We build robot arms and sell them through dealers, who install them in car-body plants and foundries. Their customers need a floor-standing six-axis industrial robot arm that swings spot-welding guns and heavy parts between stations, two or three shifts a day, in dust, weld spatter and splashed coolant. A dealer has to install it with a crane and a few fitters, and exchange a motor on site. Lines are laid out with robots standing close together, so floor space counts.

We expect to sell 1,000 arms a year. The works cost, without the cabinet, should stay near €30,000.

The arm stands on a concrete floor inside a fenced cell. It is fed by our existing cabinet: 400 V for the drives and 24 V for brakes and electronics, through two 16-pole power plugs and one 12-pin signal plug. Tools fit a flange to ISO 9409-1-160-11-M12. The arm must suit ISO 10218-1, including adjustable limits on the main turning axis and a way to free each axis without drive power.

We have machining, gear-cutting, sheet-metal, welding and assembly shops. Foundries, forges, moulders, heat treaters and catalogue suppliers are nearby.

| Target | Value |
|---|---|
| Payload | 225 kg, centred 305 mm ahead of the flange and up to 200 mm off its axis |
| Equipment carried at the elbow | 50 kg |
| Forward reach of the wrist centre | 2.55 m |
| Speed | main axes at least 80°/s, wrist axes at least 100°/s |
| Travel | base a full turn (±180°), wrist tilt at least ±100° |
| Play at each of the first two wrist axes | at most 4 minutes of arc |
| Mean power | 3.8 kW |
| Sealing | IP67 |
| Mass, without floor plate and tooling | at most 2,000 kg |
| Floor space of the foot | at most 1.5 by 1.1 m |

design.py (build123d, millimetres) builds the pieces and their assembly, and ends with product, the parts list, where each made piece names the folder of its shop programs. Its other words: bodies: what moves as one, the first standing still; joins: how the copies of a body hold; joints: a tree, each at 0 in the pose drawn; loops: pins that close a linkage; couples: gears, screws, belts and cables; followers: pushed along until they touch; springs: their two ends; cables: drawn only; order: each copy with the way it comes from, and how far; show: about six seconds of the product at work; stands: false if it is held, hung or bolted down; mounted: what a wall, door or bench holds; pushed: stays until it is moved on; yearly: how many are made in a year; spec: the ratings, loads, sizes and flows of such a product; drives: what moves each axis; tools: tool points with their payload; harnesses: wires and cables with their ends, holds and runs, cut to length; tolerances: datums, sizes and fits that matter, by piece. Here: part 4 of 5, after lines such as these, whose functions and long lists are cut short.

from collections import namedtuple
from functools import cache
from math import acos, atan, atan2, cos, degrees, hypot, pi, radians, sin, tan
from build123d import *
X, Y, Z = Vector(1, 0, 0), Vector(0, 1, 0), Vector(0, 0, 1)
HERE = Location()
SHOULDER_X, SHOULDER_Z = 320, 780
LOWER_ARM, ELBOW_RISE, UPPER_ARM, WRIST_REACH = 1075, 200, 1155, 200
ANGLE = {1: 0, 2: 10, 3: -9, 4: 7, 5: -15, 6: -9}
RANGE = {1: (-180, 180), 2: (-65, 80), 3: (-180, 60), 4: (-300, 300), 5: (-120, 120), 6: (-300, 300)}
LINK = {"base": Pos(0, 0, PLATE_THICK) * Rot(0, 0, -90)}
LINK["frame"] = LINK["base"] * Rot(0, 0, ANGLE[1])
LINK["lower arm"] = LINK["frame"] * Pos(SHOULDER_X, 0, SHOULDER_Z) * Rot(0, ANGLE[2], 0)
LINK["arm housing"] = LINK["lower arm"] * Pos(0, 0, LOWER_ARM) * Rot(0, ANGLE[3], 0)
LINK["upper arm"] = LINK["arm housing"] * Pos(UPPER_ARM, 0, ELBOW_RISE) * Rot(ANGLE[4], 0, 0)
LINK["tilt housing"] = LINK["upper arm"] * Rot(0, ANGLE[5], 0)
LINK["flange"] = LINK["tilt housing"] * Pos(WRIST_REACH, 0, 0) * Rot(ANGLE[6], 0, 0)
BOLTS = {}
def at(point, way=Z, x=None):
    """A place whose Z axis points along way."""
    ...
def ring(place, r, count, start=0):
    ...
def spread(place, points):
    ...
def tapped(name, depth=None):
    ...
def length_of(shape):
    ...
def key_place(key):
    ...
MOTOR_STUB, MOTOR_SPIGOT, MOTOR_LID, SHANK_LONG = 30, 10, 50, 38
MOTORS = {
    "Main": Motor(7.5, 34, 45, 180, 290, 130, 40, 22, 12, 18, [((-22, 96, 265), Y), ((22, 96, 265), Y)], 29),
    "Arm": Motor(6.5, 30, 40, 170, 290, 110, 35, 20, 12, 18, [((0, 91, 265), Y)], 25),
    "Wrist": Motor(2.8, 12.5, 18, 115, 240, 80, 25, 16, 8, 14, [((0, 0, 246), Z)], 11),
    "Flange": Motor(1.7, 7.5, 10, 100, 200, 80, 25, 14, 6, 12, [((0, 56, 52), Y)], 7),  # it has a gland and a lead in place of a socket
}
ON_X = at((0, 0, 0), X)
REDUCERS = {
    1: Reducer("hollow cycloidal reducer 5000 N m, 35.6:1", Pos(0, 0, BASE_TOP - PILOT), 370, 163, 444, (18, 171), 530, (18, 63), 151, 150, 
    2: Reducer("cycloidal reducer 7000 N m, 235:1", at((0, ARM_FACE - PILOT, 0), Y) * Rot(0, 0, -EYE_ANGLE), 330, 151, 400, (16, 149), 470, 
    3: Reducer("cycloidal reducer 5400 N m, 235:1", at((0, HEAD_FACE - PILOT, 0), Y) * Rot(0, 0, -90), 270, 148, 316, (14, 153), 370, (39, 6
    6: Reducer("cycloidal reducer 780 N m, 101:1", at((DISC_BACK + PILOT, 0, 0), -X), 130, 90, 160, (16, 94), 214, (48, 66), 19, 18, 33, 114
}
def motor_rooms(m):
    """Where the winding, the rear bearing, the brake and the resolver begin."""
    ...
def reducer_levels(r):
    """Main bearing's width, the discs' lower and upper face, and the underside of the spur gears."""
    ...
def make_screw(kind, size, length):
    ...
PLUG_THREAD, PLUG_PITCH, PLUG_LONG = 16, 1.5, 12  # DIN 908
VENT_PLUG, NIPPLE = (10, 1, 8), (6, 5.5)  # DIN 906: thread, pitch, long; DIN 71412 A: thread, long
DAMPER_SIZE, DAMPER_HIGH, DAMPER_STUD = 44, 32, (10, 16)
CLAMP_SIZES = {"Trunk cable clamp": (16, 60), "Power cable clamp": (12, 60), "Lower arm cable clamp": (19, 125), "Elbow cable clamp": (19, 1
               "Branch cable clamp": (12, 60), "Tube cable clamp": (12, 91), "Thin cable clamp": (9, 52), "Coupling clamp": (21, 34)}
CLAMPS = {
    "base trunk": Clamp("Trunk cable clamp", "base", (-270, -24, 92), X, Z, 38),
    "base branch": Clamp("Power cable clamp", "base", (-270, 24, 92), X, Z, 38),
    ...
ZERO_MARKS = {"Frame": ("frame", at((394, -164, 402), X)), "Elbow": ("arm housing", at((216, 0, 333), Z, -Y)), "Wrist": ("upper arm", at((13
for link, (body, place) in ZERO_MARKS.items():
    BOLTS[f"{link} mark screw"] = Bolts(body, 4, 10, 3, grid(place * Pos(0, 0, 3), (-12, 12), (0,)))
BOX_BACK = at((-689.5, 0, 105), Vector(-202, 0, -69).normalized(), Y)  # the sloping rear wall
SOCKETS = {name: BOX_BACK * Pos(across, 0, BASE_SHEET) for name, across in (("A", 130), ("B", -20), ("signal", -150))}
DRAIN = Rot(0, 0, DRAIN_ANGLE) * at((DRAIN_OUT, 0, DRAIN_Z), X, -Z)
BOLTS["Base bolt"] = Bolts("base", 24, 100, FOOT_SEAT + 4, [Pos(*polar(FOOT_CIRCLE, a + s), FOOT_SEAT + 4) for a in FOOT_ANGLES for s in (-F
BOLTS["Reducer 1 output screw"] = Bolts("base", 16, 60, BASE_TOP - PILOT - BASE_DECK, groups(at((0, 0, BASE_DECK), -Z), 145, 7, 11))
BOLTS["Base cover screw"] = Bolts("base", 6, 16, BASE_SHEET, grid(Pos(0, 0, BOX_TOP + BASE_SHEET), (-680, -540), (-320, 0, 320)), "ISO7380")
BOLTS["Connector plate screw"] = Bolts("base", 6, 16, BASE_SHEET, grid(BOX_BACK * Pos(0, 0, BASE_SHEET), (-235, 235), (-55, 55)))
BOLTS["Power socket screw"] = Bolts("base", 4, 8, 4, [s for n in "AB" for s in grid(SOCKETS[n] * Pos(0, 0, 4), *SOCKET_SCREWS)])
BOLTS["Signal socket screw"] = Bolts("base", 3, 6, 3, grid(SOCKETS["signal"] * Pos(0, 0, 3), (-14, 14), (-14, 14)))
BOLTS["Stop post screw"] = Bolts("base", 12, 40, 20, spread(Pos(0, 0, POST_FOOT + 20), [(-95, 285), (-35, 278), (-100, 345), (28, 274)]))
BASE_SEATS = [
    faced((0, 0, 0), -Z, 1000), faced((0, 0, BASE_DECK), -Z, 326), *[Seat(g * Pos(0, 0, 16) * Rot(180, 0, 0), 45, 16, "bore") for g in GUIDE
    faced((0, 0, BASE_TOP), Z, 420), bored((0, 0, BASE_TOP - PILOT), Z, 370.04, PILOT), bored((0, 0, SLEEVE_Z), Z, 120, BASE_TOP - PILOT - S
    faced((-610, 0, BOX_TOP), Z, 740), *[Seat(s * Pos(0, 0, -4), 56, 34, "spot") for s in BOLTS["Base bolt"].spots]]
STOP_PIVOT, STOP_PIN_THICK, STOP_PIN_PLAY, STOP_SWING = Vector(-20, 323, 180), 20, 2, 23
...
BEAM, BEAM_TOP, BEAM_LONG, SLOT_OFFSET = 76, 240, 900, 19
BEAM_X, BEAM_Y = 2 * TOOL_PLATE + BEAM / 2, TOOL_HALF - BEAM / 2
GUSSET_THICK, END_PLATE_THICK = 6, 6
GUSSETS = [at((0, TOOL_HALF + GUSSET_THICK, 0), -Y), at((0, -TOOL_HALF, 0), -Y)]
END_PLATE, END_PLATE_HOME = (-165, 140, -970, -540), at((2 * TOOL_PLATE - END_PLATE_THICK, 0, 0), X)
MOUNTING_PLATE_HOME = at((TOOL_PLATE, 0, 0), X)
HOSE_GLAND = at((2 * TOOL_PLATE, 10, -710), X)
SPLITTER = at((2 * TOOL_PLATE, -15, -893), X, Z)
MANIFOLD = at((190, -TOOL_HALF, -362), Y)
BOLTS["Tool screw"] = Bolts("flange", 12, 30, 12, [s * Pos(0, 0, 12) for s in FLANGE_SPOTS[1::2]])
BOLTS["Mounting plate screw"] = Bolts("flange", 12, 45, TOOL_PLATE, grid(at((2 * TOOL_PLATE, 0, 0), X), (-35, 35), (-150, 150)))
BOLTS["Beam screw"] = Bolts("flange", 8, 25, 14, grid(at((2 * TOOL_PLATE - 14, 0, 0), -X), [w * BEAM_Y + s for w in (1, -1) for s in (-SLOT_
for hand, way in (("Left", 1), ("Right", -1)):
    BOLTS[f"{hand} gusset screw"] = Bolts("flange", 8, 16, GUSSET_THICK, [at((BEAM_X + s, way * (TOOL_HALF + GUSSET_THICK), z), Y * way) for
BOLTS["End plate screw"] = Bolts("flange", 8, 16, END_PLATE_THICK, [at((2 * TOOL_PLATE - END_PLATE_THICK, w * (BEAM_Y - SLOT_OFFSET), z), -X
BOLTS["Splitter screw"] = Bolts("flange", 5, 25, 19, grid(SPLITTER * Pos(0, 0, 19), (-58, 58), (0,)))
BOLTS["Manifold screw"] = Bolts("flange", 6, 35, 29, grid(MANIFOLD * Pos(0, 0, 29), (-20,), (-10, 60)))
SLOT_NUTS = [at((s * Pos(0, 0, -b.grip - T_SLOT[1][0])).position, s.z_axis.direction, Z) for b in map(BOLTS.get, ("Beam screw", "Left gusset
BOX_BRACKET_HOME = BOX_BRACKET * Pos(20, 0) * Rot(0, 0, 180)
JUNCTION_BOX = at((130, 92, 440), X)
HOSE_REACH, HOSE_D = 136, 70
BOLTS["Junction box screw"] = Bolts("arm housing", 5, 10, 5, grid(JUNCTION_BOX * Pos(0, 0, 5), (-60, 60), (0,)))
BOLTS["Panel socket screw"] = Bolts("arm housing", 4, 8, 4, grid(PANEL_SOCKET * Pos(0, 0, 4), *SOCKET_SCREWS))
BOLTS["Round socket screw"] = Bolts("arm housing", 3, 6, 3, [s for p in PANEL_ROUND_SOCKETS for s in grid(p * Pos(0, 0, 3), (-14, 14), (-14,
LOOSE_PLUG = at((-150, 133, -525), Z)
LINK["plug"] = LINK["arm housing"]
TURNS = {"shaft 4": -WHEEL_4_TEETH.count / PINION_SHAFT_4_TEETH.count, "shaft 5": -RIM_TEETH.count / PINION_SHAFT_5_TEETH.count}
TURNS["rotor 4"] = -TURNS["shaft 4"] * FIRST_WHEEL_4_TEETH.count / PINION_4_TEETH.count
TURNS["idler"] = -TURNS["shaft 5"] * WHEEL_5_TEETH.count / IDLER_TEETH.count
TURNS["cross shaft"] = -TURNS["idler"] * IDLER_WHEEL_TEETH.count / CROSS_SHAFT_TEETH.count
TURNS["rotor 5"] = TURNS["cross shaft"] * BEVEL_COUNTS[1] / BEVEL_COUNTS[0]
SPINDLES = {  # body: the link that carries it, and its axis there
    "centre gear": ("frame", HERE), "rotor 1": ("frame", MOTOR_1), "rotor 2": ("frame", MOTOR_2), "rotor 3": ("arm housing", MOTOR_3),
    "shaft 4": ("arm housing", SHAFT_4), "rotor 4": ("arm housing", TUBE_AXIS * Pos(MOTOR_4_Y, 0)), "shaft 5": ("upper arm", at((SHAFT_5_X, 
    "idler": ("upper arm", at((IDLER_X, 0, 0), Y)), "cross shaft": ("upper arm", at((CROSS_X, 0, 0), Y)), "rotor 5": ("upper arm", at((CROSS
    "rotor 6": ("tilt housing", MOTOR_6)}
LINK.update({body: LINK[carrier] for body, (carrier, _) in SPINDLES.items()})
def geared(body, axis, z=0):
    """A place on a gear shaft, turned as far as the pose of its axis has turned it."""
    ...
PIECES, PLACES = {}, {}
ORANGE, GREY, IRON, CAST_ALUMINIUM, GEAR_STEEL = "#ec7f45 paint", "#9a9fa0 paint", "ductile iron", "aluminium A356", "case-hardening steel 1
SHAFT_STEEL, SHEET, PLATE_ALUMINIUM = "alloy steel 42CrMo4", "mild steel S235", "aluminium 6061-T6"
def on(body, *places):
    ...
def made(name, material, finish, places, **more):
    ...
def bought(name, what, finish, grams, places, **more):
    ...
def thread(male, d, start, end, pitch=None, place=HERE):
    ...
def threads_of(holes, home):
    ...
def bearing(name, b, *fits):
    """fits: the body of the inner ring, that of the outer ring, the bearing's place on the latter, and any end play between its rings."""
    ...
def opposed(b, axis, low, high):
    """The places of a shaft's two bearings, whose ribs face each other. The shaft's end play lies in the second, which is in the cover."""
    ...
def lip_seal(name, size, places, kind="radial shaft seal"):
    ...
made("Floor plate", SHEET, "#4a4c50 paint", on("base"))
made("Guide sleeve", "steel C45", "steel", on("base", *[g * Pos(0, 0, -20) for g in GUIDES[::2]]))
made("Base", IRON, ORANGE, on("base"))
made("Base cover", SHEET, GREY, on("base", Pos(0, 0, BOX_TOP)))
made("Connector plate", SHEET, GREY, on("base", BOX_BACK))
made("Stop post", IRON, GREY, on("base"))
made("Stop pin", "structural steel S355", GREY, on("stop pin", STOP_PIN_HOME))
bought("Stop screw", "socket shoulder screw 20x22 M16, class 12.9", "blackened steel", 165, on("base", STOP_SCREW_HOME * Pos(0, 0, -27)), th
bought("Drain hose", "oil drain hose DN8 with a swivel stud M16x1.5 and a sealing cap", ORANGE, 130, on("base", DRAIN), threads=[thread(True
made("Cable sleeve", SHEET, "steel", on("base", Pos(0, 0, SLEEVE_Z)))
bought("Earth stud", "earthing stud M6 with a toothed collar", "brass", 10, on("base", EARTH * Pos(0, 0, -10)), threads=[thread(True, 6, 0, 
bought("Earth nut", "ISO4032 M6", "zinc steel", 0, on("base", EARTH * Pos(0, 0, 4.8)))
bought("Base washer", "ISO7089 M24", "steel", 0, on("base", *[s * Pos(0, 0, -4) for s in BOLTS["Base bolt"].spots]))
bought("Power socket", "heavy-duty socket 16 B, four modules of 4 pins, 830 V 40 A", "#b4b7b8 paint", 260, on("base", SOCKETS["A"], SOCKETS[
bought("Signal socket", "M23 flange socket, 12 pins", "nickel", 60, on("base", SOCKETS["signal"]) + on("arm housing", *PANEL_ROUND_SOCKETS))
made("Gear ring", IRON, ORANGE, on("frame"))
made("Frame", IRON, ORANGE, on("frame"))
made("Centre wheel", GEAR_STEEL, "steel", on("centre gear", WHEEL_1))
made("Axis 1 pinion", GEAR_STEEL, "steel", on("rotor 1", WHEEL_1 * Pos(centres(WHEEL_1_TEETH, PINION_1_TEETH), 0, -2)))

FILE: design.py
lip_seal("Sleeve seal", (120, 150, 12), on("frame", at((0, 0, GEAR_ROOF + 12), -Z)))
made("Motor flange", IRON, ORANGE, on("frame", FLANGE_2))
made("Ear cap", PLATE_ALUMINIUM, ORANGE, on("frame", EAR_CAP_HOME))
made("Bay cover", SHEET, ORANGE, on("frame", BAY_COVER))
made("Bay gasket", "rubber NBR", "black rubber", on("frame", BAY_SEAT))
bought("Bay grommet", "cable grommet for a 50 hole, two ways", "black rubber", 40, on("frame", BAY), material="rubber NBR")
bought("Grommet potting", "polyurethane potting resin", "black plastic", 20, on("frame", BAY))
for part, finish, grams, z in (("body", "nickel", 30, -BUTTON_DEEP), ("cap", "black plastic", 2, -1)):  # the cap's stroke is left out
    bought(f"Brake button {part}", "guarded momentary push button M16x1, IP67, 24 V 3 A, with potted leads", finish, grams, on("frame", *[b * Pos(0, 0, z) for b in BUTTONS]),
           threads=[thread(True, 16, 0, BUTTON_DEEP, 1)] * (part == "body"))
bought("Button seal", "flat panel seal 16x26x1", "black rubber", 1, on("frame", *BUTTONS), material="rubber NBR")
bought("Button nut", "panel nut M16x1", "nickel", 3, on("frame", *[b * Pos(0, 0, -BAY_COVER_THICK - 3) for b in BUTTONS]), threads=[thread(False, 16, 0, 3, 1)])
bought("Bay plug", "blanking plug for a 70 hole", "black rubber", 50, on("frame", BAY * Pos(EYE_ON_FRAME.X, EYE_ON_FRAME.Z, -16)), material="rubber NBR")
bought("Cover cap", "blanking plug for a 32 hole", "black rubber", 9, on("frame", *spread(BAY_COVER * Pos(0, 0, BAY_COVER_THICK - 5), COVER_CAPS)), material="rubber NBR")
made("Trunnion pin", SHAFT_STEEL, "blackened steel", on("frame", *TRUNNION_PINS))
for board, (place, *_) in BOARDS.items():
    made(board, "FR4", "green plastic", on("frame", place))
bought("Standoff", "hexagon standoff M4x10, male and female", "brass", 4, on("frame", *STANDOFFS), threads=[thread(True, 4, 0, -8), thread(False, 4, STANDOFF_HIGH, 2)])
bought("Battery", "lithium backup pack 3.6 V 7.2 Ah with protection and lead", "black plastic", 120, on("frame", BATTERY))
bearing("Support bearing", SUPPORT_BEARING, ("lower arm", "frame", at((SHOULDER_X, SUPPORT_Y, SHOULDER_Z), -Y)))
lip_seal("Support seal", (80, 100, 10), on("frame", at((SHOULDER_X, WALL_IN - 4, SHOULDER_Z), -Y)))

made("Balancer housing", IRON, ORANGE, on("balancer"))
made("Balancer lid", IRON, ORANGE, on("balancer"))
made("Guide tube", "steel C45", "steel", on("balancer", Pos(0, 0, GUIDE_TUBE_Z)))
made("Guide bush", "phosphor bronze", "bronze", on("balancer", Pos(0, 0, GUIDE_TUBE_Z + length_of(GUIDE_TUBE) - length_of(GUIDE_BUSH))))
made("Guide ring", "phosphor bronze", "bronze", on("balancer", Pos(0, 0, CAN_FRONT - CAN_END)))
made("Clamp ring", "steel C45", "blackened steel", on("balancer", Pos(0, 0, CAN_FRONT)))
lip_seal("Rod wiper", (80, 90, 7), on("balancer", Pos(0, 0, CAN_FRONT + 7)), "metal-cased rod wiper")
bearing("Trunnion bearing", TRUNNION_BEARING, *[("frame", "balancer", at(way * (CAN_BOSS - TRUNNION_BEARING.wide / 2), way)) for way in (-X, X)])
for spring in SPRINGS:
    made(spring, "spring steel", "blackened steel", on("balancer", Pos(0, 0, CAN_FRONT - CAN_END - SPRING_FITTED)))
made("Balancer rod", "steel C45", "chrome", on("balancer rod", Pos(0, 0, PISTON_Z)), threads=[thread(True, 76, 0, 36, 2), thread(False, 60, ROD_LONG - 6, ROD_LONG - 56, 2)])
made("Piston", IRON, "steel", on("balancer rod", Pos(0, 0, PISTON_Z)), threads=[thread(False, 76, 0, 34, 2)])
made("Rod eye", IRON, ORANGE, on("balancer rod", ROD_EYE_HOME), threads=[thread(True, 60, 0, 46, 2)])
bearing("Eye bearing", EYE_BEARING, ("lower arm", "balancer rod", at((-EYE_BEARING.wide / 2, 0, 0), X)))
made("Eye cover", "steel C45", "blackened steel", on("balancer rod", EYE_COVER_HOME))
lip_seal("Eye seal", EYE_SEAL, on("balancer rod", at((EYE_HALF - 3, 0, 0), X), at((1 - EYE_HALF, 0, 0), X)))
bought("Grease nipple", "grease nipple DIN 71412 A M6", "zinc steel", 3, on("balancer rod", EYE_NIPPLE), threads=[thread(True, NIPPLE[0], 0, -NIPPLE[1])])

made("Lower arm", IRON, ORANGE, on("lower arm"))
made("Eye shaft", SHAFT_STEEL, "steel", on("lower arm", at((EYE.X, -95, EYE.Z), -Y)))
made("Eye spacer", "steel C45", "steel", on("lower arm", at(EYE + Y * EYE_BEARING.wide / 2, Y)))
made("Support shaft", SHAFT_STEEL, "steel", on("lower arm", at((0, SUPPORT_SHAFT_Y, 0), -Y)))
bought("Damper", "rubber stop buffer 44x44x32 with M10 stud", "#d98a62 rubber", 110, on("lower arm", *DAMPERS), material="rubber NBR", threads=[thread(True, DAMPER_STUD[0], 0, -DAMPER_STUD[1])])
bought("Hose clamp", "conduit holder 70 on a foot", "#4f8a4a plastic", 450, on("lower arm", HOSE_CLAMP))

made("Arm housing", IRON, ORANGE, on("arm housing"))
made("Gear cover", CAST_ALUMINIUM, ORANGE, on("arm housing"))
made("Upper arm tube", IRON, ORANGE, on("upper arm", TUBE_HOME), threads=[thread(True, 120, 21, 39, 2)])
made("Axis 4 wheel", GEAR_STEEL, "steel", on("upper arm", TUBE_HOME * Pos(0, 0, 42)))
made("Axis 4 pinion shaft", GEAR_STEEL, "steel", on("shaft 4", geared("shaft 4", 4, -137) * Rot(180, 0, 0)))
made("Axis 4 first wheel", GEAR_STEEL, "steel", on("shaft 4", geared("shaft 4", 4, -190)))
made("Axis 4 pinion", GEAR_STEEL, "steel", on("rotor 4", geared("rotor 4", 4, -192) * Rot(0, 0, 180 / PINION_4_TEETH.count)))
bought("Lock nut", "lock nut KM24 M120x2", "steel", 1080, on("upper arm", TUBE_HOME * Pos(0, 0, 22)), threads=[thread(False, 120, 0, 16, 2)])
bearing("Front tube bearing", FRONT_BEARING_4, ("upper arm", "arm housing", TUBE_AXIS * Pos(0, 0, FRONT_BEARING_X)))
bearing("Rear tube bearing", REAR_BEARING_4, ("upper arm", "arm housing", TUBE_AXIS * Pos(0, 0, REAR_BEARING_X)))
bearing("Shaft bearing", SHAFT_BEARING, *[("shaft 4", "arm housing", *seat) for seat in opposed(SHAFT_BEARING, SHAFT_4 * Rot(180, 0, 0), 137, 235)],
        *[("shaft 5", "upper arm", *seat) for seat in opposed(SHAFT_BEARING, at(X * SHAFT_5_X, Y), 126, COVER_BOSS_Y)])

made("Eccentric bush", SHAFT_STEEL, "steel", on("arm housing", *[at((x, SHAFT_4_Y, ELBOW_RISE + ECCENTRIC), X, -Z) for x in (-152, -250)])
     + on("upper arm", *[at((SHAFT_5_X, y, ECCENTRIC), Y, -Z) for y in (126, COVER_BOSS_Y)]))
lip_seal("Front tube seal", (180, 215, 12), on("arm housing", at((NOSE - 1, 0, ELBOW_RISE), -X)))
lip_seal("Rear tube seal", (110, 130, 12), on("arm housing", TUBE_AXIS * Pos(0, 0, CASE_BACK + 4)))
made("Tube plate", SHEET, GREY, on("upper arm", *TUBE_PLATES))
made("Box bracket", SHEET, ORANGE, on("arm housing", BOX_BRACKET_HOME))
made("Connector panel", SHEET, "zinc steel", on("arm housing", PANEL))
bought("Junction box", "terminal box 106x72x46, IP67", "#d4d8da paint", 420, on("arm housing", JUNCTION_BOX))
bought("Loose plug", "heavy-duty hood plug 10 B", "#b4b7b8 paint", 300, on("plug", LOOSE_PLUG))

made("Wrist housing", IRON, ORANGE, on("upper arm"))
made("Gear side cover", CAST_ALUMINIUM, ORANGE, on("upper arm", GEAR_SIDE))
made("Cable side cover", CAST_ALUMINIUM, ORANGE, on("upper arm", CABLE_SIDE))
made("Bearing cap", "steel C45", "steel", on("upper arm", BEARING_CAP_HOME))
made("Wrist damper", "rubber NBR", "#8a4a30 rubber", on("upper arm", *WRIST_DAMPERS))
bought("Damper sleeve", "flanged spacer sleeve for M6, 8 long", "zinc steel", 4, on("upper arm", *DAMPER_SLEEVES))
made("Cross shaft", GEAR_STEEL, "steel", on("cross shaft", geared("cross shaft", 5, -64)))
made("Idler", GEAR_STEEL, "steel", on("idler", geared("idler", 5, 127)))
made("Idler wheel", GEAR_STEEL, "steel", on("idler", geared("idler", 5, 158)))
made("Axis 5 pinion shaft", GEAR_STEEL, "steel", on("shaft 5", geared("shaft 5", 5, 126)))
made("Axis 5 wheel", GEAR_STEEL, "steel", on("shaft 5", geared("shaft 5", 5, 181)))
bought("Bevel pinion", "lapped bevel pinion, module 2, 10 teeth", "steel", 170, on("rotor 5", geared("rotor 5", 5) * Rot(0, 0, 180 / BEVEL_COUNTS[0])))
bought("Bevel wheel", "lapped bevel wheel, module 2, 50 teeth", "steel", 750, on("cross shaft", geared("cross shaft", 5) * Rot(180, 0, 0)))
bearing("Idler bearing", IDLER_BEARING, *[("idler", "upper arm", *seat) for seat in opposed(IDLER_BEARING, at(X * IDLER_X, Y), 127, COVER_BOSS_Y)])
bearing("Small bearing", SMALL_BEARING, *[("cross shaft", "upper arm", *seat) for seat in opposed(SMALL_BEARING, at(X * CROSS_X, Y), -64, COVER_BOSS_Y)])
bearing("Tilt bearing", TILT_BEARING, *[("tilt housing", "upper arm", at(way * 119, way)) for way in (Y, -Y)])
lip_seal("Tilt seal", (90, 110, 6), on("upper arm", *[at(way * FORK_GAP, way) for way in (Y, -Y)]))
KEYS = {"Tube key": (TUBE_KEY, "Upper arm tube"), "Axis 4 key": (SHAFT_4_KEY, "Axis 4 pinion shaft"), "Axis 5 key": (SHAFT_5_KEY, "Axis 5 pinion shaft"),
        "Idler key": (IDLER_KEY, "Idler"), "Bevel key": (CROSS_KEY, "Cross shaft")}
for name, (key, shaft) in KEYS.items():
    bought(name, f"parallel key DIN 6885 {'B' if key.corner else 'A'} {key.wide}x{key.high}x{key.long}", "steel", key.wide * key.high * key.long / 135, [(body, place * key_place(key)) for body, place in PLACES[shaft]])

made("Tilt housing", IRON, ORANGE, on("tilt housing"))
made("Gear rim", GEAR_STEEL, "steel", on("tilt housing", GEAR_RIM_HOME))
bought("Rim dowel", "ISO2338 16x40", "steel", 0, on("tilt housing", *[s * Pos(0, 0, -20) for s in RIM_SPOTS[::5]]))
made("Cable trunnion", SHAFT_STEEL, "steel", on("tilt housing", CABLE_TRUNNION_HOME))
made("Motor adapter", "steel C45", ORANGE, on("tilt housing", MOTOR_ADAPTER_HOME))
made("Motor hood", CAST_ALUMINIUM, ORANGE, on("tilt housing", MOTOR_HOOD_HOME))
made("Turning disc", SHAFT_STEEL, "blackened steel", on("flange", TURNING_DISC_HOME))

made("Adapter plate", PLATE_ALUMINIUM, "#f08a3c paint", on("flange", ON_X))
made("Mounting plate", PLATE_ALUMINIUM, "aluminium", on("flange", MOUNTING_PLATE_HOME))
made("Beam", "aluminium 6063-T6", "aluminium", on("flange", *[Pos(BEAM_X, way * BEAM_Y, BEAM_TOP - BEAM_LONG) for way in (1, -1)]))
made("Gusset", PLATE_ALUMINIUM, "aluminium", on("flange", *GUSSETS))
made("End plate", PLATE_ALUMINIUM, "aluminium", on("flange", END_PLATE_HOME))
bought("Tool dowel", "ISO2338 12x24", "steel", 0, on("flange", FLANGE_SPOTS[0] * Pos(0, 0, -12)))
bought("Slot nut", "T-slot nut M8, slot 8", "zinc steel", 16, on("flange", *SLOT_NUTS), threads=[thread(False, 8, 0, -7.5)])
bought("Hose gland", "conduit fitting M50x1.5", "nickel", 240, on("flange", HOSE_GLAND), threads=[thread(True, 50, -END_PLATE_THICK, 16, 1.5)])
bought("Gland nut", "lock nut M50x1.5", "nickel", 70, on("flange", HOSE_GLAND), threads=[thread(False, 50, 0, 9, 1.5)])
bought("Sensor splitter", "passive M12 distribution box, 6 ports", "#8d9194 plastic", 220, on("flange", SPLITTER))
bought("Air manifold", "air manifold, 3 push-in ports", "aluminium", 380, on("flange", MANIFOLD))

made("Zero mark", SHEET, ORANGE, [spot for body, place in ZERO_MARKS.values() for spot in on(body, place)])
DOWEL_PAIRS = {"balancer": LID_DOWELS, "arm housing": GEAR_COVER_DOWELS, "upper arm": COVER_DOWELS}
bought("Dowel", "ISO2338 8x20", "steel", 0, [spot for body, places in (*DOWEL_PAIRS.items(), ("upper arm", WRIST_DOWELS)) for spot in on(body, places[0] * Pos(0, 0, -10))])
bought("Diamond pin", "diamond dowel pin 8x20, hardened and ground, shank p6", "steel", 7,
       [spot for body, (a, b) in DOWEL_PAIRS.items() for spot in on(body, at(b.position, b.z_axis.direction, a.position - b.position) * Pos(0, 0, -10))])
OIL_PLUGS = {"Frame": ("frame", FRAME_PLUGS), "Motor flange": ("frame", FLANGE_2_PLUGS), "Arm housing": ("arm housing", HOUSING_PLUGS), "Gear cover": ("arm housing", GEAR_COVER_PLUGS),
             "Wrist housing": ("upper arm", WRIST_PLUGS), "Turning disc": ("flange", [DISC_PLUG]), "Balancer lid": ("balancer", JACKING_HOLES)}
bought("Oil plug", "oil plug DIN 908 M16x1.5 with sealing ring", "zinc steel", 28, [spot for body, places in OIL_PLUGS.values() for spot in on(body, *places)],
       threads=[thread(True, PLUG_THREAD, 0, -PLUG_LONG, PLUG_PITCH)])
bought("Vent plug", "pipe plug DIN 906 M10x1 with thread sealant", "zinc steel", 4, on("tilt housing", VENT_6), threads=[thread(True, VENT_PLUG[0], 0, -VENT_PLUG[2], VENT_PLUG[1])])
for name, places in (("Tilt shim", on("tilt housing", CABLE_TRUNNION_HOME * Pos(0, 0, 42))), ("Bevel wheel shim", on("cross shaft", geared("cross shaft", 5, -16))),
                     ("Bevel pinion shim", on("rotor 5", MOTOR_5 * Pos(0, 0, -MOTOR_STUB - SHIM))), ("Gasket spacer", on("frame", *spread(BAY_SEAT, BAY_SCREWS)))):
    bought(name, "shim ring DIN 988 {}x{}x{}".format(*SHIMS[name]), "steel", 0, places)
PLUGGED = {  # clamping holes that lead into a sealed room: the casting's body, its holes, and how deep the plugs' far ends lie
    "Frame": ("frame", BAY_FIXTURE, 18), "Balancer housing": ("balancer", CAN_FIXTURE, 11), "Balancer lid": ("balancer", LID_FIXTURE, 11),
    "Arm housing": ("arm housing", tapped("Motor 3 screw"), 45)}
bought("Sealing plug", "ball expander plug for a 6.75 hole", "zinc steel", 2, [spot for body, holes, deep in PLUGGED.values() for spot in on(body, *[h.place * Pos(0, 0, -deep) for h in holes])])
for name, (bore, reach) in CLAMP_SIZES.items():
    bought(name, f"rubber-lined cable clamp {bore} on an M8 stud, reach {reach}", "zinc steel", 30 + reach / 3,
           [spot for c in CLAMPS.values() if c.piece == name for spot in on(c.body, at(c.point, c.along, c.stud))], threads=[thread(True, 8, bore / 2 + 12, reach, place=ON_X)])

MOTOR_PLACES = {1: ("Main", MOTOR_1), 2: ("Main", MOTOR_2), 3: ("Arm", MOTOR_3), 4: ("Arm", MOTOR_4), 5: ("Wrist", MOTOR_5), 6: ("Flange", MOTOR_6)}
for size, m in MOTORS.items():
    mounts = [(f"rotor {axis}", SPINDLES[f"rotor {axis}"][0], place) for axis, (s, place) in MOTOR_PLACES.items() if s == size]
    name = f"AC servo motor {m.square}, {m.kw} kW, {m.stall} N m at stall, IP67, with resolver and 24 V brake {m.brake} N m"
    for part, finish, share, levels in (("stator", ORANGE, 0.58, [0]), ("bearing", "steel", 0.01, [4, motor_rooms(m)[1] + 0.05]), ("brake", "blackened steel", 0.11, [0]), ("resolver", "copper", 0.015, [0]), ("end cover", ORANGE, 0.055, [0])):
        bought(f"{size} motor {part}", name, finish, 1000 * m.kg * share, [spot for _, body, place in mounts for z in levels for spot in on(body, place * Pos(0, 0, z))])
    bought(f"{size} motor rotor", name, "steel", 220 * m.kg, [spot for body, _, place in mounts for spot in on(body, place)])
    bought(f"{size} motor O-ring", f"ORING {m.spigot - 5}x3", "black rubber", 0, [spot for _, body, place in mounts for spot in on(body, place * Pos(0, 0, -5))], material="rubber NBR")

# The discs and cranks of a reducer move within its carrier, and are listed with the carrier's body
REDUCER_BODIES = {1: ("frame", "base", "centre gear"), 2: ("frame", "lower arm", "rotor 2"), 3: ("arm housing", "lower arm", "rotor 3"), 6: ("tilt housing", "flange", "rotor 6")}  # case, carrier, input
for axis, r in REDUCERS.items():
    (case, carrier, drive), (wide, low, high, _), grams = REDUCER_BODIES[axis], reducer_levels(r), 1000 * r.kg
    bought(f"Reducer {axis} case", r.name, ORANGE, 0.36 * grams, on(case, CASE_HOME[axis]))
    bought(f"Reducer {axis} main bearing", r.name, "steel", 0.025 * grams, on(case, *[CASE_HOME[axis] * Pos(0, 0, z) for z in (low - wide - 2, high + 2)]))
    bought(f"Reducer {axis} carrier", r.name, "steel", 0.36 * grams, on(carrier, CARRIER_HOME[axis]), threads=threads_of(tapped(f"Reducer {axis} output screw"), CARRIER_HOME[axis]) if axis != 2 else [])
    bought(f"Reducer {axis} disc", r.name, "blackened steel", 0.08 * grams, on(carrier, *[CARRIER_HOME[axis] * Pos(0, 0, z) for z in (low, (low + high) / 2 + 0.5)]))
    bought(f"Reducer {axis} crank", r.name, "steel", 0.014 * grams, on(carrier, *ring(CARRIER_HOME[axis], r.crank_r, 3, 60)))
    bought(f"Reducer {axis} input gear", r.name, "steel", (0.006 if r.shank else 0.025) * grams, on(drive, CASE_HOME[axis]), threads=threads_of(tapped("Centre wheel screw", 12), r.place) if axis == 1 else [])
for name, b in BOLTS.items():
    bought(name, f"{b.kind} M{b.size}x{b.length}", ORANGE if "case screw" in name or name.startswith("Motor") else "blackened steel", 0, on(b.body, *b.spots))


def placed(name, piece):
    return [place * piece for _, place in PLACES[name]]


def screws(name):
    return placed(name, make_screw(BOLTS[name].kind, BOLTS[name].size, BOLTS[name].length))


# ------------------------------------------------------------------ motion
def point(body, *xyz):
    return [round(v, 4) for v in (LINK[body] * Pos(*xyz)).position]


def toward(body, way):
    return [round(v, 7) for v in (LINK[body] * Pos(Vector(way).normalized())).position - LINK[body].position]


def each(*names, body=None):
    return [f"{name}-{k + 1}" for name in names for k, (carrier, _) in enumerate(PLACES[name]) if body in (None, carrier)]


def motor(axis, *parts):
    size = MOTOR_PLACES[axis][0]
    k = [a for a, (s, _) in MOTOR_PLACES.items() if s == size].index(axis)
    return [f"{size} motor {part}-{n}" for part in parts for n in ((2 * k + 1, 2 * k + 2) if part == "bearing" else (k + 1,))]


def inner_ring(name, k):
    return [f"{name} inner ring-{k}"]


def outer_ring(name, k):
    return [f"{name} outer ring-{k}"]


def rings(name, k=1):
    return inner_ring(name, k) + outer_ring(name, k)


def plugs_in(casting):
    return [copy for copy, name in zip(each("Sealing plug"), [name for name, (_, holes, _) in PLUGGED.items() for _ in holes]) if name == casting]


def oil_plugs(piece):
    return [copy for copy, name in zip(each("Oil plug"), [name for name, (_, places) in OIL_PLUGS.items() for _ in places]) if name == piece]


def clamp(name):
    piece = CLAMPS[name].piece
    return f"{piece}-{[n for n, c in CLAMPS.items() if c.piece == piece].index(name) + 1}"


CHAIN = ["base", "frame", "lower arm", "arm housing", "upper arm", "tilt housing", "flange"]
JOINTS = [
    *[{"name": f"axis {n}", "type": "hinge", "on": CHAIN[n - 1], "moves": CHAIN[n], "at": point(CHAIN[n], 0, 0, 0), "axis": toward(CHAIN[n], way), "range": [end - ANGLE[n] for end in RANGE[n]]}
      for n, way in zip(RANGE, (Z, Y, Y, X, Y, X))],
    {"name": "balancer swing", "type": "hinge", "on": "frame", "moves": "balancer", "at": point("balancer", 0, 0, 0), "axis": toward("frame", Y)},
    {"name": "balancer stroke", "type": "slide", "on": "balancer", "moves": "balancer rod", "at": point("balancer", 0, 0, CAN_FRONT), "axis": toward("balancer", Z), "range": [-4, 140]},
    {"name": "stop pin", "type": "hinge", "on": "base", "moves": "stop pin", "at": point("base", STOP_PIVOT), "axis": toward("base", Y), "range": [0, 2 * STOP_SWING]},
    {"name": "plug", "type": "ball", "on": "arm housing", "moves": "plug", "at": point("plug", LOOSE_PLUG.position), "axis": toward("plug", Z), "slack": True},  # it dangles on its lead
    *[{"name": body, "type": "hinge", "on": carrier, "moves": body, "at": point(carrier, place.position), "axis": toward(carrier, place.z_axis.direction)} for body, (carrier, place) in SPINDLES.items()]]
COUPLES = [
    *[{"follows": REDUCER_BODIES[n][2], "drive": f"axis {n}", "ratio": r.ratio, "between": [f"Reducer {n} input gear-1", f"Reducer {n} carrier-1"], "unit": True} for n, r in REDUCERS.items()],
    {"follows": "rotor 1", "drive": "centre gear", "ratio": -WHEEL_1_TEETH.count / PINION_1_TEETH.count, "between": ["Axis 1 pinion-1", "Centre wheel-1"]},
    *[{"follows": fast, "drive": slow, "ratio": TURNS[fast] / TURNS.get(slow, 1), "between": each(pinion, wheel)} for fast, slow, pinion, wheel in (
        ("shaft 4", "axis 4", "Axis 4 pinion shaft", "Axis 4 wheel"), ("rotor 4", "shaft 4", "Axis 4 pinion", "Axis 4 first wheel"),
        ("shaft 5", "axis 5", "Axis 5 pinion shaft", "Gear rim"), ("idler", "shaft 5", "Idler", "Axis 5 wheel"),
        ("cross shaft", "idler", "Cross shaft", "Idler wheel"), ("rotor 5", "cross shaft", "Bevel pinion", "Bevel wheel"))]]
TORQUE = {1: (5000, 12000), 2: (6700, 17000), 3: (5400, 13000), 4: (1324, 3000), 5: (1324, 2600), 6: (650, 1600)}  # rated and peak, N m
PINIONS = {1: "Axis 1 pinion-1", 2: "Reducer 2 input gear-1", 3: "Reducer 3 input gear-1", 4: "Axis 4 pinion-1", 5: "Bevel pinion-1", 6: "Reducer 6 input gear-1"}

# ------------------------------------------------------------------ fits
BEARING_SEATS = [  # bearing, its number, shaft, housing
    ("Support bearing", 1, "Support shaft-1", "Frame-1"), ("Eye bearing", 1, "Eye shaft-1", "Rod eye-1"),
    ("Front tube bearing", 1, "Upper arm tube-1", "Arm housing-1"), ("Rear tube bearing", 1, "Upper arm tube-1", "Arm housing-1"),
    *[("Shaft bearing", k, f"Axis {axis} pinion shaft-1", f"Eccentric bush-{k}") for k, axis in enumerate((4, 4, 5, 5), 1)],
    ("Idler bearing", 1, "Idler-1", "Wrist housing-1"), ("Idler bearing", 2, "Idler-1", "Gear side cover-1"),
    ("Small bearing", 1, "Cross shaft-1", "Bearing cap-1"), ("Small bearing", 2, "Cross shaft-1", "Gear side cover-1"),
    ("Tilt bearing", 1, "Gear rim-1", "Wrist housing-1"), ("Tilt bearing", 2, "Cable trunnion-1", "Wrist housing-1")]

PRESSED = [
    *[pair for name, k, *seats in BEARING_SEATS for pair in zip(rings(name, k), seats)],
    *[(pinion, *motor(n, "rotor")) for n, pinion in PINIONS.items()],
    *[(copy, f"{seat}-1") for name, seat in (
        ("Guide sleeve", "Floor plate"), ("Cable sleeve", "Base"), ("Sleeve seal", "Frame"), ("Support seal", "Frame"), ("Support shaft", "Lower arm"), ("Eye shaft", "Lower arm"),
        ("Guide tube", "Balancer lid"), ("Guide bush", "Guide tube"), ("Guide ring", "Balancer housing"), ("Trunnion bearing outer ring", "Balancer housing"), ("Rod wiper", "Clamp ring"),
        ("Front tube seal", "Arm housing"), ("Rear tube seal", "Gear cover"), ("Tilt seal", "Wrist housing"), ("Axis 4 wheel", "Upper arm tube"), ("Axis 4 first wheel", "Axis 4 pinion shaft"),
        ("Axis 5 wheel", "Axis 5 pinion shaft"), ("Idler wheel", "Idler"), ("Bevel wheel", "Cross shaft"), ("Rim dowel", "Tilt housing"), ("Tool dowel", "Turning disc"),
        ("Bay grommet", "Frame"), ("Bay plug", "Frame"), ("Cover cap", "Bay cover")) for copy in each(name)],
    *zip(each("Eye seal"), each("Eye cover", "Rod eye")),
    *[(copy, f"{seat}-1") for body, seat in (("balancer", "Balancer housing"), ("arm housing", "Arm housing"), ("upper arm", "Wrist housing")) for copy in each("Dowel", "Diamond pin", body=body)],
    *[(copy, f"{casting}-1") for casting in PLUGGED for copy in plugs_in(casting)],
    *[(copy, each("Wrist damper")[k // 2]) for k, copy in enumerate(each("Damper sleeve"))]]
# Thread locker, retaining compound or resin. The screws have thread locker too, and the flanges of the oil rooms and of the balancer
# have liquid sealant; these films are not listed
LOCKED = [*[each(*pair) for pair in (("Piston", "Balancer rod"), ("Rod eye", "Balancer rod"), ("Lock nut", "Upper arm tube"), ("Cable sleeve", "Base"), ("Guide bush", "Guide tube"),
                                     ("Eye spacer", "Eye shaft"), ("Grommet potting", "Bay grommet"))],
          *zip(each("Eccentric bush"), each("Arm housing", "Gear cover", "Wrist housing", "Gear side cover")), *zip(each("Trunnion bearing inner ring"), each("Trunnion pin"))]


def bore_bands(seats, holes=(), home=HERE):
    """Bores too large for the boring head are gauged: spigots' bores to H8, and bearing seats evenly about their size.
    A housing and its cover are machined apart, each with its dowel holes and bearing pockets in one set-up, and these are held in position and depth."""
    middle = lambda feature, z, r=0: [round(v, 3) for v in (home.inverse() * feature.place * Pos(r, 0, z / 2)).position]
    bores = [s for s in seats if s.kind in ("bore", "through")]
    return {"general": "ISO 2768-mK", "features": [
        *[{"at": middle(s, s.high), "d": s.d, "size": [-0.025, 0.025] if round(s.d) > s.d else "H8"} for s in bores if s.d > 100],
        *[{"at": middle(s, s.high), "d": s.d, "position": POSITION} for s in bores if holes and s.kind == "bore" and s.d <= BUSH_SEAT],
        *[{"at": middle(s, 0, s.d / 2 - 2), "place": END_BAND} for s in bores if holes and s.kind == "bore" and s.d <= BUSH_SEAT and s.high <= SHAFT_BEARING.wide],
        *[{"at": middle(h, -h.depth), "d": h.d, "size": "H7", "position": POSITION} for h in holes if h.kind == "ream"]]}


def length_band(datum, face):
    """Two faces of a turned piece, each as (r, z), whose distance sets a shaft's end play."""
    return {"general": "ISO 2768-mK", "datums": [[datum[0], 0, datum[1]]], "features": [{"at": [face[0], 0, face[1]], "place": END_BAND}]}


POSITION = 0.07
TOLERANCES = {name: bore_bands(*features) for name, *features in (
    ("Base", BASE_SEATS), ("Gear ring", GEAR_RING_SEATS), ("Frame", FRAME_SEATS), ("Motor flange", MOTOR_FLANGE_SEATS, (), FLANGE_2), ("Lower arm", LOWER_ARM_SEATS),
    ("Balancer housing", (), BALANCER_HOUSING_HOLES), ("Balancer lid", BALANCER_LID_SEATS, BALANCER_LID_HOLES),
    ("Arm housing", ARM_HOUSING_SEATS, ARM_HOUSING_HOLES), ("Gear cover", GEAR_COVER_SEATS, GEAR_COVER_HOLES),
    ("Wrist housing", WRIST_HOUSING_SEATS, WRIST_HOUSING_HOLES), ("Gear side cover", GEAR_SIDE_COVER_SEATS, GEAR_SIDE_COVER_HOLES, GEAR_SIDE), ("Tilt housing", TILT_HOUSING_SEATS))}
for name, shaft in (("Axis 4 pinion shaft", PINION_SHAFT_4), ("Axis 5 pinion shaft", PINION_SHAFT_5), ("Idler", IDLER), ("Cross shaft", CROSS_SHAFT)):
    journal, long = shaft.outside[0]
    TOLERANCES[name] = length_band((journal / 2 + 1, long), (journal / 2 + 1, length_of(shaft) - long))
TOLERANCES["Bearing cap"] = length_band((60, BEARING_CAP.outside[0][1]), (SMALL_BEARING.outside / 2 - 2, length_of(BEARING_CAP) - SMALL_BEARING.wide))
TOLERANCES["Wrist housing"]["features"].append({"at": [CROSS_X, CAP_Y, 60], "place": END_BAND})  # the cap's seat
TOLERANCES["together"] = [["Gear rim", "Tilt housing"]]


# ------------------------------------------------------------------ order of assembly
def first(copies):
    return {"put": each(copies) if isinstance(copies, str) else copies}


def put(body, way, travel, *lots):
    """One step for each lot: a piece's name (all its copies), a list of copies, or a group built aside."""
    steps = []
    for lot in lots:
        steps += [lot] if isinstance(lot, dict) else []
        steps.append({**first(["@" + lot["group"]] if isinstance(lot, dict) else lot), "from": toward(body, way), "travel": travel})
    return steps


def aside(name, start, *steps):
    return {"group": name, "steps": [first(start), *[step for lot in steps for step in lot]]}


def fit_clamp(name, back, *moves):
    c = CLAMPS[name]
    return [{"put": [clamp(name)], "path": [[v * move.length for v in toward(c.body, move)] for move in (-c.stud * back, *moves)]}]


def fit_sideways(name, back, ways):
    """Screws under an overhang: each is brought in from whichever of the ways lies nearest."""
    body, spots = BOLTS[name].body, BOLTS[name].spots
    return [{"put": [f"{name}-{k + 1}"], "path": [[back * v for v in toward(body, s.z_axis.direction)], [450 * v for v in toward(body, max(ways, key=s.position.dot))]]} for k, s in enumerate(spots)]


def fit_motor(axis):
    """The pinion is pressed in while the end cover is off: the anvil bears on the rotor's tail, and the bearings take no force."""
    body, way = SPINDLES[f"rotor {axis}"][0], MOTOR_PLACES[axis][1].z_axis.direction
    unit = aside(f"motor {axis}", motor(axis, "stator", "rotor", "bearing", "brake", "resolver"), put(body, -way, 60, motor(axis, "O-ring"), *["Bevel pinion shim"] * (axis == 5), [PINIONS[axis]]),
                 put(body, way, 60, motor(axis, "end cover")))
    return put(body, way, 240, unit) + put(body, way, 320, f"Motor {axis} screw")


def fit_bush(body, way, k):
    """The outer ring is pressed into its eccentric bush on the bench; the shaft brings the inner ring, and slides in."""
    return put(body, way, 100, aside(f"bush {k}", [f"Eccentric bush-{k}"], put(body, way, 30, outer_ring("Shaft bearing", k))))


def reducer(axis, *more):
    return each(*[f"Reducer {axis} {part}" for part in ("case", "main bearing", "carrier", "disc", "crank", *more)])


def fit_mark(link):
    body, place = ZERO_MARKS[link]
    return put(body, place.z_axis.direction, 30, each("Zero mark", body=body), f"{link} mark screw")


def slot_nuts():
    return [step for z in sorted({round(p.position.Z) for p in SLOT_NUTS}, reverse=True)
            for step in put("flange", -Z, z - BEAM_TOP + BEAM_LONG + 30, [f"Slot nut-{k + 1}" for k, p in enumerate(SLOT_NUTS) if round(p.position.Z) == z])]


FOOT = aside(
    "foot", "Frame",
    put("frame", -Z, 320, "Sleeve seal", "Gear ring", aside("reducer 1", reducer(1, "input gear"), put("frame", Z, 60, "Centre wheel", "Centre wheel screw")), "Reducer 1 case screw",
        aside("base", "Base", put("base", Z, 60, "Cable sleeve"), fit_clamp("base trunk", 170), fit_clamp("base branch", 170), put("base", -Y, 30, "Earth stud", "Earth nut")), "Reducer 1 output screw"))
# A press closes the balancer against its springs; its jacking screws then hold the rod drawn out until the eye shaft is in
BALANCER = aside(
    "balancer", "Balancer housing", put("balancer", Z, 50, plugs_in("Balancer housing"), "Guide ring", "Clamp ring", "Clamp ring screw"),
    put("balancer", -X, 50, rings("Trunnion bearing", 1)), put("balancer", X, 50, rings("Trunnion bearing", 2)),
    put("balancer", -Z, 560, each("Dowel", "Diamond pin", body="balancer"), "Outer spring", "Inner spring", aside("piston", "Balancer rod", put("balancer", -Z, 60, "Piston")),
        aside("lid", "Balancer lid", put("balancer", Z, 80, "Guide tube", "Guide bush")), "Balancer lid screw", plugs_in("Balancer lid")),
    put("balancer", Z, 80, "Rod wiper", aside(
        "eye", "Rod eye", put("balancer", X, 50, rings("Eye bearing"), "Eye cover", "Eye cover screw", ["Eye seal-1"], "Eye spacer"), put("balancer", -X, 50, ["Eye seal-2"]),
        put("balancer", Z, 20, "Grease nipple"))))
ELBOW_UNIT = aside(
    "elbow", "Arm housing", fit_bush("arm housing", -X, 1), put("arm housing", -Y, 200, reducer(3), "Reducer 3 case screw"),
    put("arm housing", X, 560, rings("Front tube bearing"), "Front tube seal", aside("tube", "Upper arm tube", fit_clamp("tube", 30, X * 390), fit_clamp("coupling", 30, X * 290))),
    put("arm housing", -X, 170, rings("Rear tube bearing")), [{"put": ["Tube key-1"], "path": [[20 * v for v in toward("upper arm", Y)], [140 * v for v in toward("upper arm", -X)]]}],
    put("arm housing", -X, 170, aside("shaft 4", "Axis 4 pinion shaft", put("arm housing", geared("shaft 4", 4).x_axis.direction, 30, "Axis 4 key"),
                                      put("arm housing", X, 70, "Axis 4 first wheel", inner_ring("Shaft bearing", 1)), put("arm housing", -X, 30, inner_ring("Shaft bearing", 2))),
        "Axis 4 wheel", "Lock nut", each("Dowel", "Diamond pin", body="arm housing"), aside("gear cover", "Gear cover", put("arm housing", X, 80, "Rear tube seal"), fit_bush("arm housing", X, 2)), "Gear cover screw", oil_plugs("Gear cover")),
    fit_clamp("gear cover", 40), fit_clamp("elbow", 60), put("arm housing", Y, 60, oil_plugs("Arm housing"), plugs_in("Arm housing")), fit_motor(3), fit_motor(4), fit_mark("Elbow"))
TILT_UNIT = aside(
    "tilt", "Tilt housing", put("tilt housing", X, 260, aside("adapter", "Motor adapter", fit_motor(6)), reducer(6), "Reducer 6 case screw",
                                aside("disc", "Turning disc", put("flange", X, 30, "Tool dowel")), "Reducer 6 output screw", oil_plugs("Turning disc")),
    put("tilt housing", Z, 40, "Vent plug"), put("tilt housing", -X, 80, "Motor hood", "Motor hood screw"))
WRIST = aside(
    "wrist", "Wrist housing", put("upper arm", X, 360, "Wrist damper", "Damper sleeve", "Wrist damper screw", TILT_UNIT),
    put("upper arm", -Y, 90, ["Tilt seal-2"], outer_ring("Tilt bearing", 2),
        aside("trunnion", "Cable trunnion", put("upper arm", Y, 60, "Tilt shim", inner_ring("Tilt bearing", 2))), "Cable trunnion screw"), fit_bush("upper arm", Y, 3),
    put("upper arm", Y, 290, ["Tilt seal-1"], outer_ring("Tilt bearing", 1), outer_ring("Idler bearing", 1), "Rim dowel",
        aside("rim", "Gear rim", put("upper arm", -Y, 60, inner_ring("Tilt bearing", 1))), "Gear rim screw",
        aside("cross shaft", "Cross shaft", put("upper arm", -Y, 60, "Bevel wheel shim"), put("upper arm", geared("cross shaft", 5).x_axis.direction, 30, "Bevel key"),
              put("upper arm", Y, 30, inner_ring("Small bearing", 2))),
        aside("idler", "Idler", put("upper arm", geared("idler", 5).x_axis.direction, 30, "Idler key"), put("upper arm", -Y, 60, "Idler wheel", inner_ring("Idler bearing", 1)),
              put("upper arm", Y, 30, inner_ring("Idler bearing", 2))),
        aside("shaft 5", "Axis 5 pinion shaft", put("upper arm", geared("shaft 5", 5).x_axis.direction, 30, "Axis 5 key"), put("upper arm", Y, 60, "Axis 5 wheel", inner_ring("Shaft bearing", 4)),
              put("upper arm", -Y, 30, inner_ring("Shaft bearing", 3)))),
    # The bevel wheel goes on while the gear side is open, with the anvil on the cross shaft's end
    put("upper arm", -Y, 170, "Bevel wheel", inner_ring("Small bearing", 1), aside("cap", "Bearing cap", put("upper arm", Y, 30, outer_ring("Small bearing", 1))), "Bearing cap screw"),
    put("upper arm", Y, 290, ["Dowel-3", "Diamond pin-3"], aside(
        "gear side", "Gear side cover", fit_bush("upper arm", -Y, 4), put("upper arm", -Y, 70, outer_ring("Idler bearing", 2), outer_ring("Small bearing", 2))), "Gear side screw"),
    fit_motor(5), put("upper arm", -X, 30, ["Dowel-4"]), fit_clamp("cheek", 40), fit_clamp("trunnion", 40),
    *[put("upper arm", place.z_axis.direction, 30, [copy]) for place, copy in zip(WRIST_PLUGS, oil_plugs("Wrist housing"))], fit_mark("Wrist"))
TOOL = aside(
    "tool", "Mounting plate", put("flange", X, 30, "Beam"), slot_nuts(), put("flange", -X, 60, "Beam screw", "End plate", "End plate screw", "Hose gland"),
    put("flange", X, 60, "Gland nut", "Sensor splitter", "Splitter screw"),
    put("flange", -Y, 70, aside("manifold", ["Gusset-2"], put("flange", Y, 60, "Air manifold", "Manifold screw")), "Right gusset screw"), put("flange", Y, 40, ["Gusset-1"], "Left gusset screw"))
ORDER = [
    first("Floor plate"), *put("base", Z, 60, "Guide sleeve", FOOT), *put("base", Z, 130, "Base washer"), *fit_sideways("Base bolt", 175, (Y, -Y)),
    *put("base", Y, 160, aside("stop", "Stop post", put("base", -Y, 90, "Stop pin", "Stop screw"))),
    *[{"put": [copy], "path": [[0, 0, 70], [-150 * v for v in toward("base", X)], [400 * v for v in toward("base", Y)]]} for copy in each("Stop post screw")[::-1]],
    *put("base", DRAIN.z_axis.direction, 40, "Drain hose"), *put("frame", Z, 40, oil_plugs("Frame")), *fit_motor(1), *fit_mark("Frame"), *put("frame", Y, 40, "Bay grommet", plugs_in("Frame")),
    *[step for name in (*FLOOR_CLAMPS, "shoulder") for step in fit_clamp(name, 40)],
    *put("frame", Z, 520, aside("lower arm", "Lower arm", fit_clamp("arm foot", 50, Vector(-40, 0, -600)), fit_clamp("arm head", 40, Z * 170, Y * 500),
                                *[put("lower arm", p.z_axis.direction, 30, [f"Damper-{k + 1}"]) for k, p in enumerate(DAMPERS)])),
    *put("frame", Y, 200, reducer(2), "Reducer 2 output screw", "Motor flange", "Reducer 2 case screw", oil_plugs("Motor flange")), *fit_motor(2),
    *put("frame", -Y, 180, "Support shaft", "Support seal", rings("Support bearing"), "Ear cap", "Ear cap screw"),
    *put("balancer", -Z, 620, BALANCER), *put("frame", -Y, 110, ["Trunnion pin-1"], each("Trunnion screw")[:4]), *put("frame", Y, 110, ["Trunnion pin-2"], each("Trunnion screw")[4:]),
    *put("frame", -Y, 450, "Eye shaft"), *put("balancer", -Z, 30, oil_plugs("Balancer lid")), *put("frame", -Y, 110, "Bay plug", "Standoff", *BOARDS, "Board screw", "Battery", "Battery screw"),
    *put("frame", Y, 300, ELBOW_UNIT), *put("frame", -Y, 240, "Reducer 3 output screw"),
    *put("upper arm", X, 170, WRIST), *fit_sideways("Wrist screw", 55, (Y, -Y, Z, -Z)),
    *put("base", BOX_BACK.z_axis.direction, 50, "Connector plate", "Connector plate screw", each("Power socket", "Signal socket", body="base"), each("Power socket screw", "Signal socket screw")),
    {"put": ["Grommet potting-1"], "in_place": "poured"}, *put("base", Z, 30, "Base cover", "Base cover screw"), *put("upper arm", -Y, 90, "Cable side cover", "Cable side screw"),
    *put("frame", -Y, 60, "Bay gasket", "Gasket spacer", aside(
        "bay cover", "Bay cover", put("frame", -Y, 40, "Button seal", *map(list, zip(each("Brake button body"), each("Brake button cap")))), put("frame", Y, 30, "Button nut")), "Bay cover screw", "Cover cap"),
    *[step for k, way in enumerate((Y, -Y)) for step in put("upper arm", way, 30, [f"Tube plate-{k + 1}"], each("Tube plate screw")[4 * k:4 * k + 4])],
    *put("arm housing", Z, 40, "Box bracket", "Box bracket screw"), *put("arm housing", X, 30, "Junction box", "Junction box screw"),
    *put("arm housing", -Z, 140, aside("panel", "Connector panel", put("arm housing", X, 40, each("Power socket", "Signal socket", body="arm housing"), each("Panel socket screw", "Round socket screw")))),
    *put("arm housing", Y, 25, "Panel screw"), *put("arm housing", -Z, 30, "Loose plug"), *put("frame", -Y, 40, "Hose clamp", "Hose clamp screw"),
    *put("flange", X, 120, "Adapter plate", "Tool screw", TOOL, "Mounting plate screw")]


# ------------------------------------------------------------------ the user's hoses and loose lines
def line(d, finish, *stretches):
    """stretches: a body, then the points that it carries."""
    spots = [(body, Vector(point(body, *p))) for body, *points in stretches for p in points]
    ways = [(spots[min(k + 1, len(spots) - 1)][1] - spots[max(k - 1, 0)][1]).normalized() for k in range(len(spots))]
    return {"d": d, "finish": finish, "through": [[body, list(p), list(way)] for (body, p), way in zip(spots, ways)]}


TOOL_LINES = [("#d98078", 12, -9, 0), ("#e4d97a", 8, 9, 1), ("#2f9fd0", 8, 0, 2), ("#1f7a68", 8, 0, -1), ("#b9b7a0", 8, 0, -2)]  # colour, diameter, and place in the bunch
DRESS = [
    line(HOSE_D, "black plastic", ("frame", (-60, -640, 430), (130, -705, 560)), ("lower arm", (0, -745, 100), (0, -735, 425), (0, -702, 800), (0, -702, 900), (0, -702, 1000), (0, -687, 1210), (0, -600, 1400)), ("arm housing", (0, -380, 470), (0, -120, 440))),
    line(44, "black plastic", ("arm housing", (60, -110, 380), (250, -150, 300), (335, -240, 110), (345, -300, -80), (380, -285, -300), (600, -225, -530), (900, -205, -595)), ("flange", (-150, 10, -722), (-60, 10, -710), (4, 10, -710))),
    line(34, "black rubber", ("lower arm", (-120, -590, 960), (-130, -590, 1180), (-110, -500, 1360)), ("arm housing", (-60, -300, 400), (-60, -80, 370))),
    line(20, "#6f8f80 plastic", ("arm housing", (195, 20, 385), (215, 157, 299), (215, 242, 128), (190, 290, -35), (90, 215, -190), (20, 85, -175), (-48, 60, -150))),
    line(20, "black rubber", ("arm housing", (175, 50, 360), (200, 150, 250), (190, 150, 80), (140, 60, -90), (30, -8, -172), (-44, -10, -175))),
    line(13, "#b8b8c4 plastic", ("arm housing", (-150, 238, 68), (-150, 200, -90), (-150, 156, -210), (-150, 154, -400), (-150, 133, -480)), ("plug", LOOSE_PLUG.position, LOOSE_PLUG.position - Z * 89)),
    *[line(8, "#e88a5a plastic", ("arm housing", (150 + k, 135, 330), (165 + k, 148, 200), (170 + k, 90, 70), (135 + k, -60, 10), (110 + k, -120, -110), (10, -115 + k / 2, -210), (-48, -115 + k / 3, -215))) for k in (-10, 0, 10)],
    line(7, "#b8a648 plastic", ("arm housing", *[(-30 + 3 * k, 215 + 75 * cos(k * pi / 3), 385 + 42 * sin(k * pi / 3)) for k in range(25)])),
    line(18, "#3a3a30 rubber", ("frame", (215, 130, 660), (225, 200, 640), (235, 215, 520), (255, 215, 400), (290, 190, 290))),
    line(26, "#b8b8c4 plastic", ("frame", (284, 195, 308), (296, 185, 272))),  # that hose's coupling
    line(8, "#ec7f45 plastic", ("arm housing", *[(188 + 48 * cos(k * pi / 3), 148 + 24 * sin(k * pi / 3), 280) for k in range(7)])),  # strap round the elbow's leads
    line(12, "#b8b8c4 plastic", ("flange", (82, -15, -943), (85, -30, -1000), (70, -110, -1035), (62, -172, -960), (66, -150, -800), (110, -60, -705), (60, 0, -718))),
    line(9, "#b8b8c4 plastic", ("flange", (194, -89, -356), (200, -62, -400), (225, -95, -560), (250, -150, -680), (262, -200, -715))),
    *[line(d, f"{colour} plastic", ("flange", (60, 10 + y, -710 + 5 * k), (130, 10 + y, -690 + 7 * k), (175, 12 * k, -560), (200, 14 * k, -400), (250, 16 * k, -385), (265, 16 * k, -520), (240, -35 + 11 * k, -700),
                                    (230, 65 + 9 * k, -850), (230, 177 + 9 * k, -945), (230, 297 + 9 * k, -1025))) for colour, d, y, k in TOOL_LINES]]


# ------------------------------------------------------------------ wiring
# Rails, all fused in the cabinet and led in through the base's sockets: six drives of 400 V (21, 21, 19, 19, 8 and 5 A at stall); 24 V 0.3 A for
# the measurement board; 24 V 4 A for the brakes. The battery, 3.6 V, keeps the turns counted for three years at 0.25 mA.
# The cabinet's stop circuit cuts the drives and RELEASE, so the brakes close; after that only a button's own contact can feed a brake.
# Motors 1 and 2: power by harness A; resolver and brake by harness C. Motors 3 to 6: power, resolver and brake by harness B, and for motor 6
# on by its own lead. Resolvers go to the measurement board, which reports by RS-422; brakes and their buttons go to the brake release board.
# The harnesses are fine-stranded single wires and thin pairs. Through the joints they lie loose and greased in a sleeve, so that
# they wind round one another; each plug's back shell is potted
TORQUE_CONSTANT = 1.6  # N m an amp: 350 V at 3600 rpm
POWER_WIRE = {"Main": 4, "Arm": 4, "Wrist": 1.5, "Flange": 0.75}  # mm2
BRAKE_AMPS = {1: 0.8, 2: 0.8, 3: 0.7, 4: 0.7, 5: 0.5, 6: 0.4}
BUS_NETS, BRAKE_SUPPLY_NETS = ["+24V", "GND", "SDI", "SDI_N", "SDO", "SDO_N"], ["+24V_BRAKE", "RELEASE", "GND", "GND"]
RESOLVER_PLUGS = BRAKE_PLUGS = {"J2": (1, 2), "J3": (3, 4, 5, 6)}
POWER_CONTACTS = {"amps": 28, "mm2": 4}  # 2 mm pins; motors 3 to 5 have hybrid inserts, whose eight signal pins are thinner
PAIR_D, THREE_PAIRS_D, TWIN_D, PAIR_COLOURS = 2.8, 4.4, {0.25: 2.5, 0.5: 3.2}, ("white", "brown", "green", "yellow", "grey", "pink")


def resolver_nets(axis):
    return [f"EXC{1 + (axis > 3)}", "GND", f"X{axis}", "VMID", f"Y{axis}", "VMID"]


def base_end(name, copy, plug, amps):
    place = SOCKETS[name] * Pos(0, 0, -22)
    return {"on": "Connector plate-1", "drawn": copy, "by": plug, "amps": amps, "at": point("base", place.position), "out": toward("base", -place.z_axis.direction), "keyed": "coding pins"}


def motor_end(axis, pins=12, socket=0):
    (size, place), body = MOTOR_PLACES[axis], SPINDLES[f"rotor {axis}"][0]
    mouth = place * at(*MOTORS[size].sockets[socket])
    plug = {"on": motor(axis, "end cover")[0], "by": f"M23 {pins}", "keyed": "coded insert", **(POWER_CONTACTS if socket == 0 else {})}
    return {**(plug if axis < 6 else {"on": motor(axis, "stator")[0], "by": "lead"}), "at": point(body, mouth.position), "out": toward(body, mouth.z_axis.direction)}


def coupling_end(way, mate):
    return {"on": clamp("coupling"), "by": "M17 12", "mates": f"{mate}.coupling", "amps": 7.5, "mm2": 1,
            "at": point("upper arm", *CLAMPS["coupling"].point), "out": toward("upper arm", way)}


def board_ends(ref):
    """The crimped wires are threaded through the bay's grommet, and then get their housings."""
    return {f"{lines} {ref}": {"board": f"{board}-1", "ref": ref, "fitted_in_place": True} for lines, board in (("resolvers", "Measurement board"), ("brakes", "Brake release board"))}


def clamped(*names):
    return {name: {"by": clamp(name), "at": point(c.body, *c.point), "along": toward(c.body, c.along)} for name in names for c in [CLAMPS[name]]}


def breakout(body, spot, along):
    return {"at": point(body, *spot), "along": toward(body, along), "body": body}


def in_grommet(harness):
    x, z = BAY_CABLES[harness][0]
    return {"by": "Bay grommet-1", "at": point("frame", x, (BAY_FLOOR + WALL_IN) / 2, z), "along": toward("frame", -Y)}


def led(body, *spots):
    return [point(body, *spot) for spot in spots]


def tied(*via):
    return {"via": list(via), "cover": "ties"}


def sleeved(*via):
    return {"via": list(via), "cover": "sleeve"}


def wires(mm2, start, end, nets, start_pins, end_pins, amps, colours):
    return [[net, f"{start}.{a}", f"{end}.{b}", f"{mm2} mm2 {colour} PTFE flex 600 V", amps * (net != "PE")] for net, a, b, colour in zip(nets, start_pins, end_pins, colours)]


def pairs(start, end, nets, start_pin, end_pin, amps, moved=True):
    """Three twisted pairs: each in a thin jacket of its own where they cross a joint, else all in one."""
    cores = [[net, str(start_pin + k), str(end_pin + k), PAIR_COLOURS[k], amps] for k, net in enumerate(nets)]
    count, d = (2, PAIR_D) if moved else (6, THREE_PAIRS_D)
    return [{"kind": f"{count}x0.14 screened PTFE robot cable", "d": d, "from": start, "to": end, "cores": cores[k:k + count]} for k in range(0, 6, count)]


def twin(mm2, start, end, nets, start_pins, end_pins, amps):
    return {"kind": f"2x{mm2} PTFE robot cable", "d": TWIN_D[mm2], "from": start, "to": end,
            "cores": [[net, str(a), str(b), colour, amps] for net, a, b, colour in zip(nets, start_pins, end_pins, ("red", "blue"))]}


def power_wires(axis, start, end, pin=1):
    size = MOTOR_PLACES[axis][0]
    return wires(POWER_WIRE[size], start, end, [f"U{axis}", f"V{axis}", f"W{axis}", "PE"], range(pin, pin + 4), range(1, 5),
                 round(MOTORS[size].stall / TORQUE_CONSTANT), ("brown", "black", "grey", "green-yellow"))
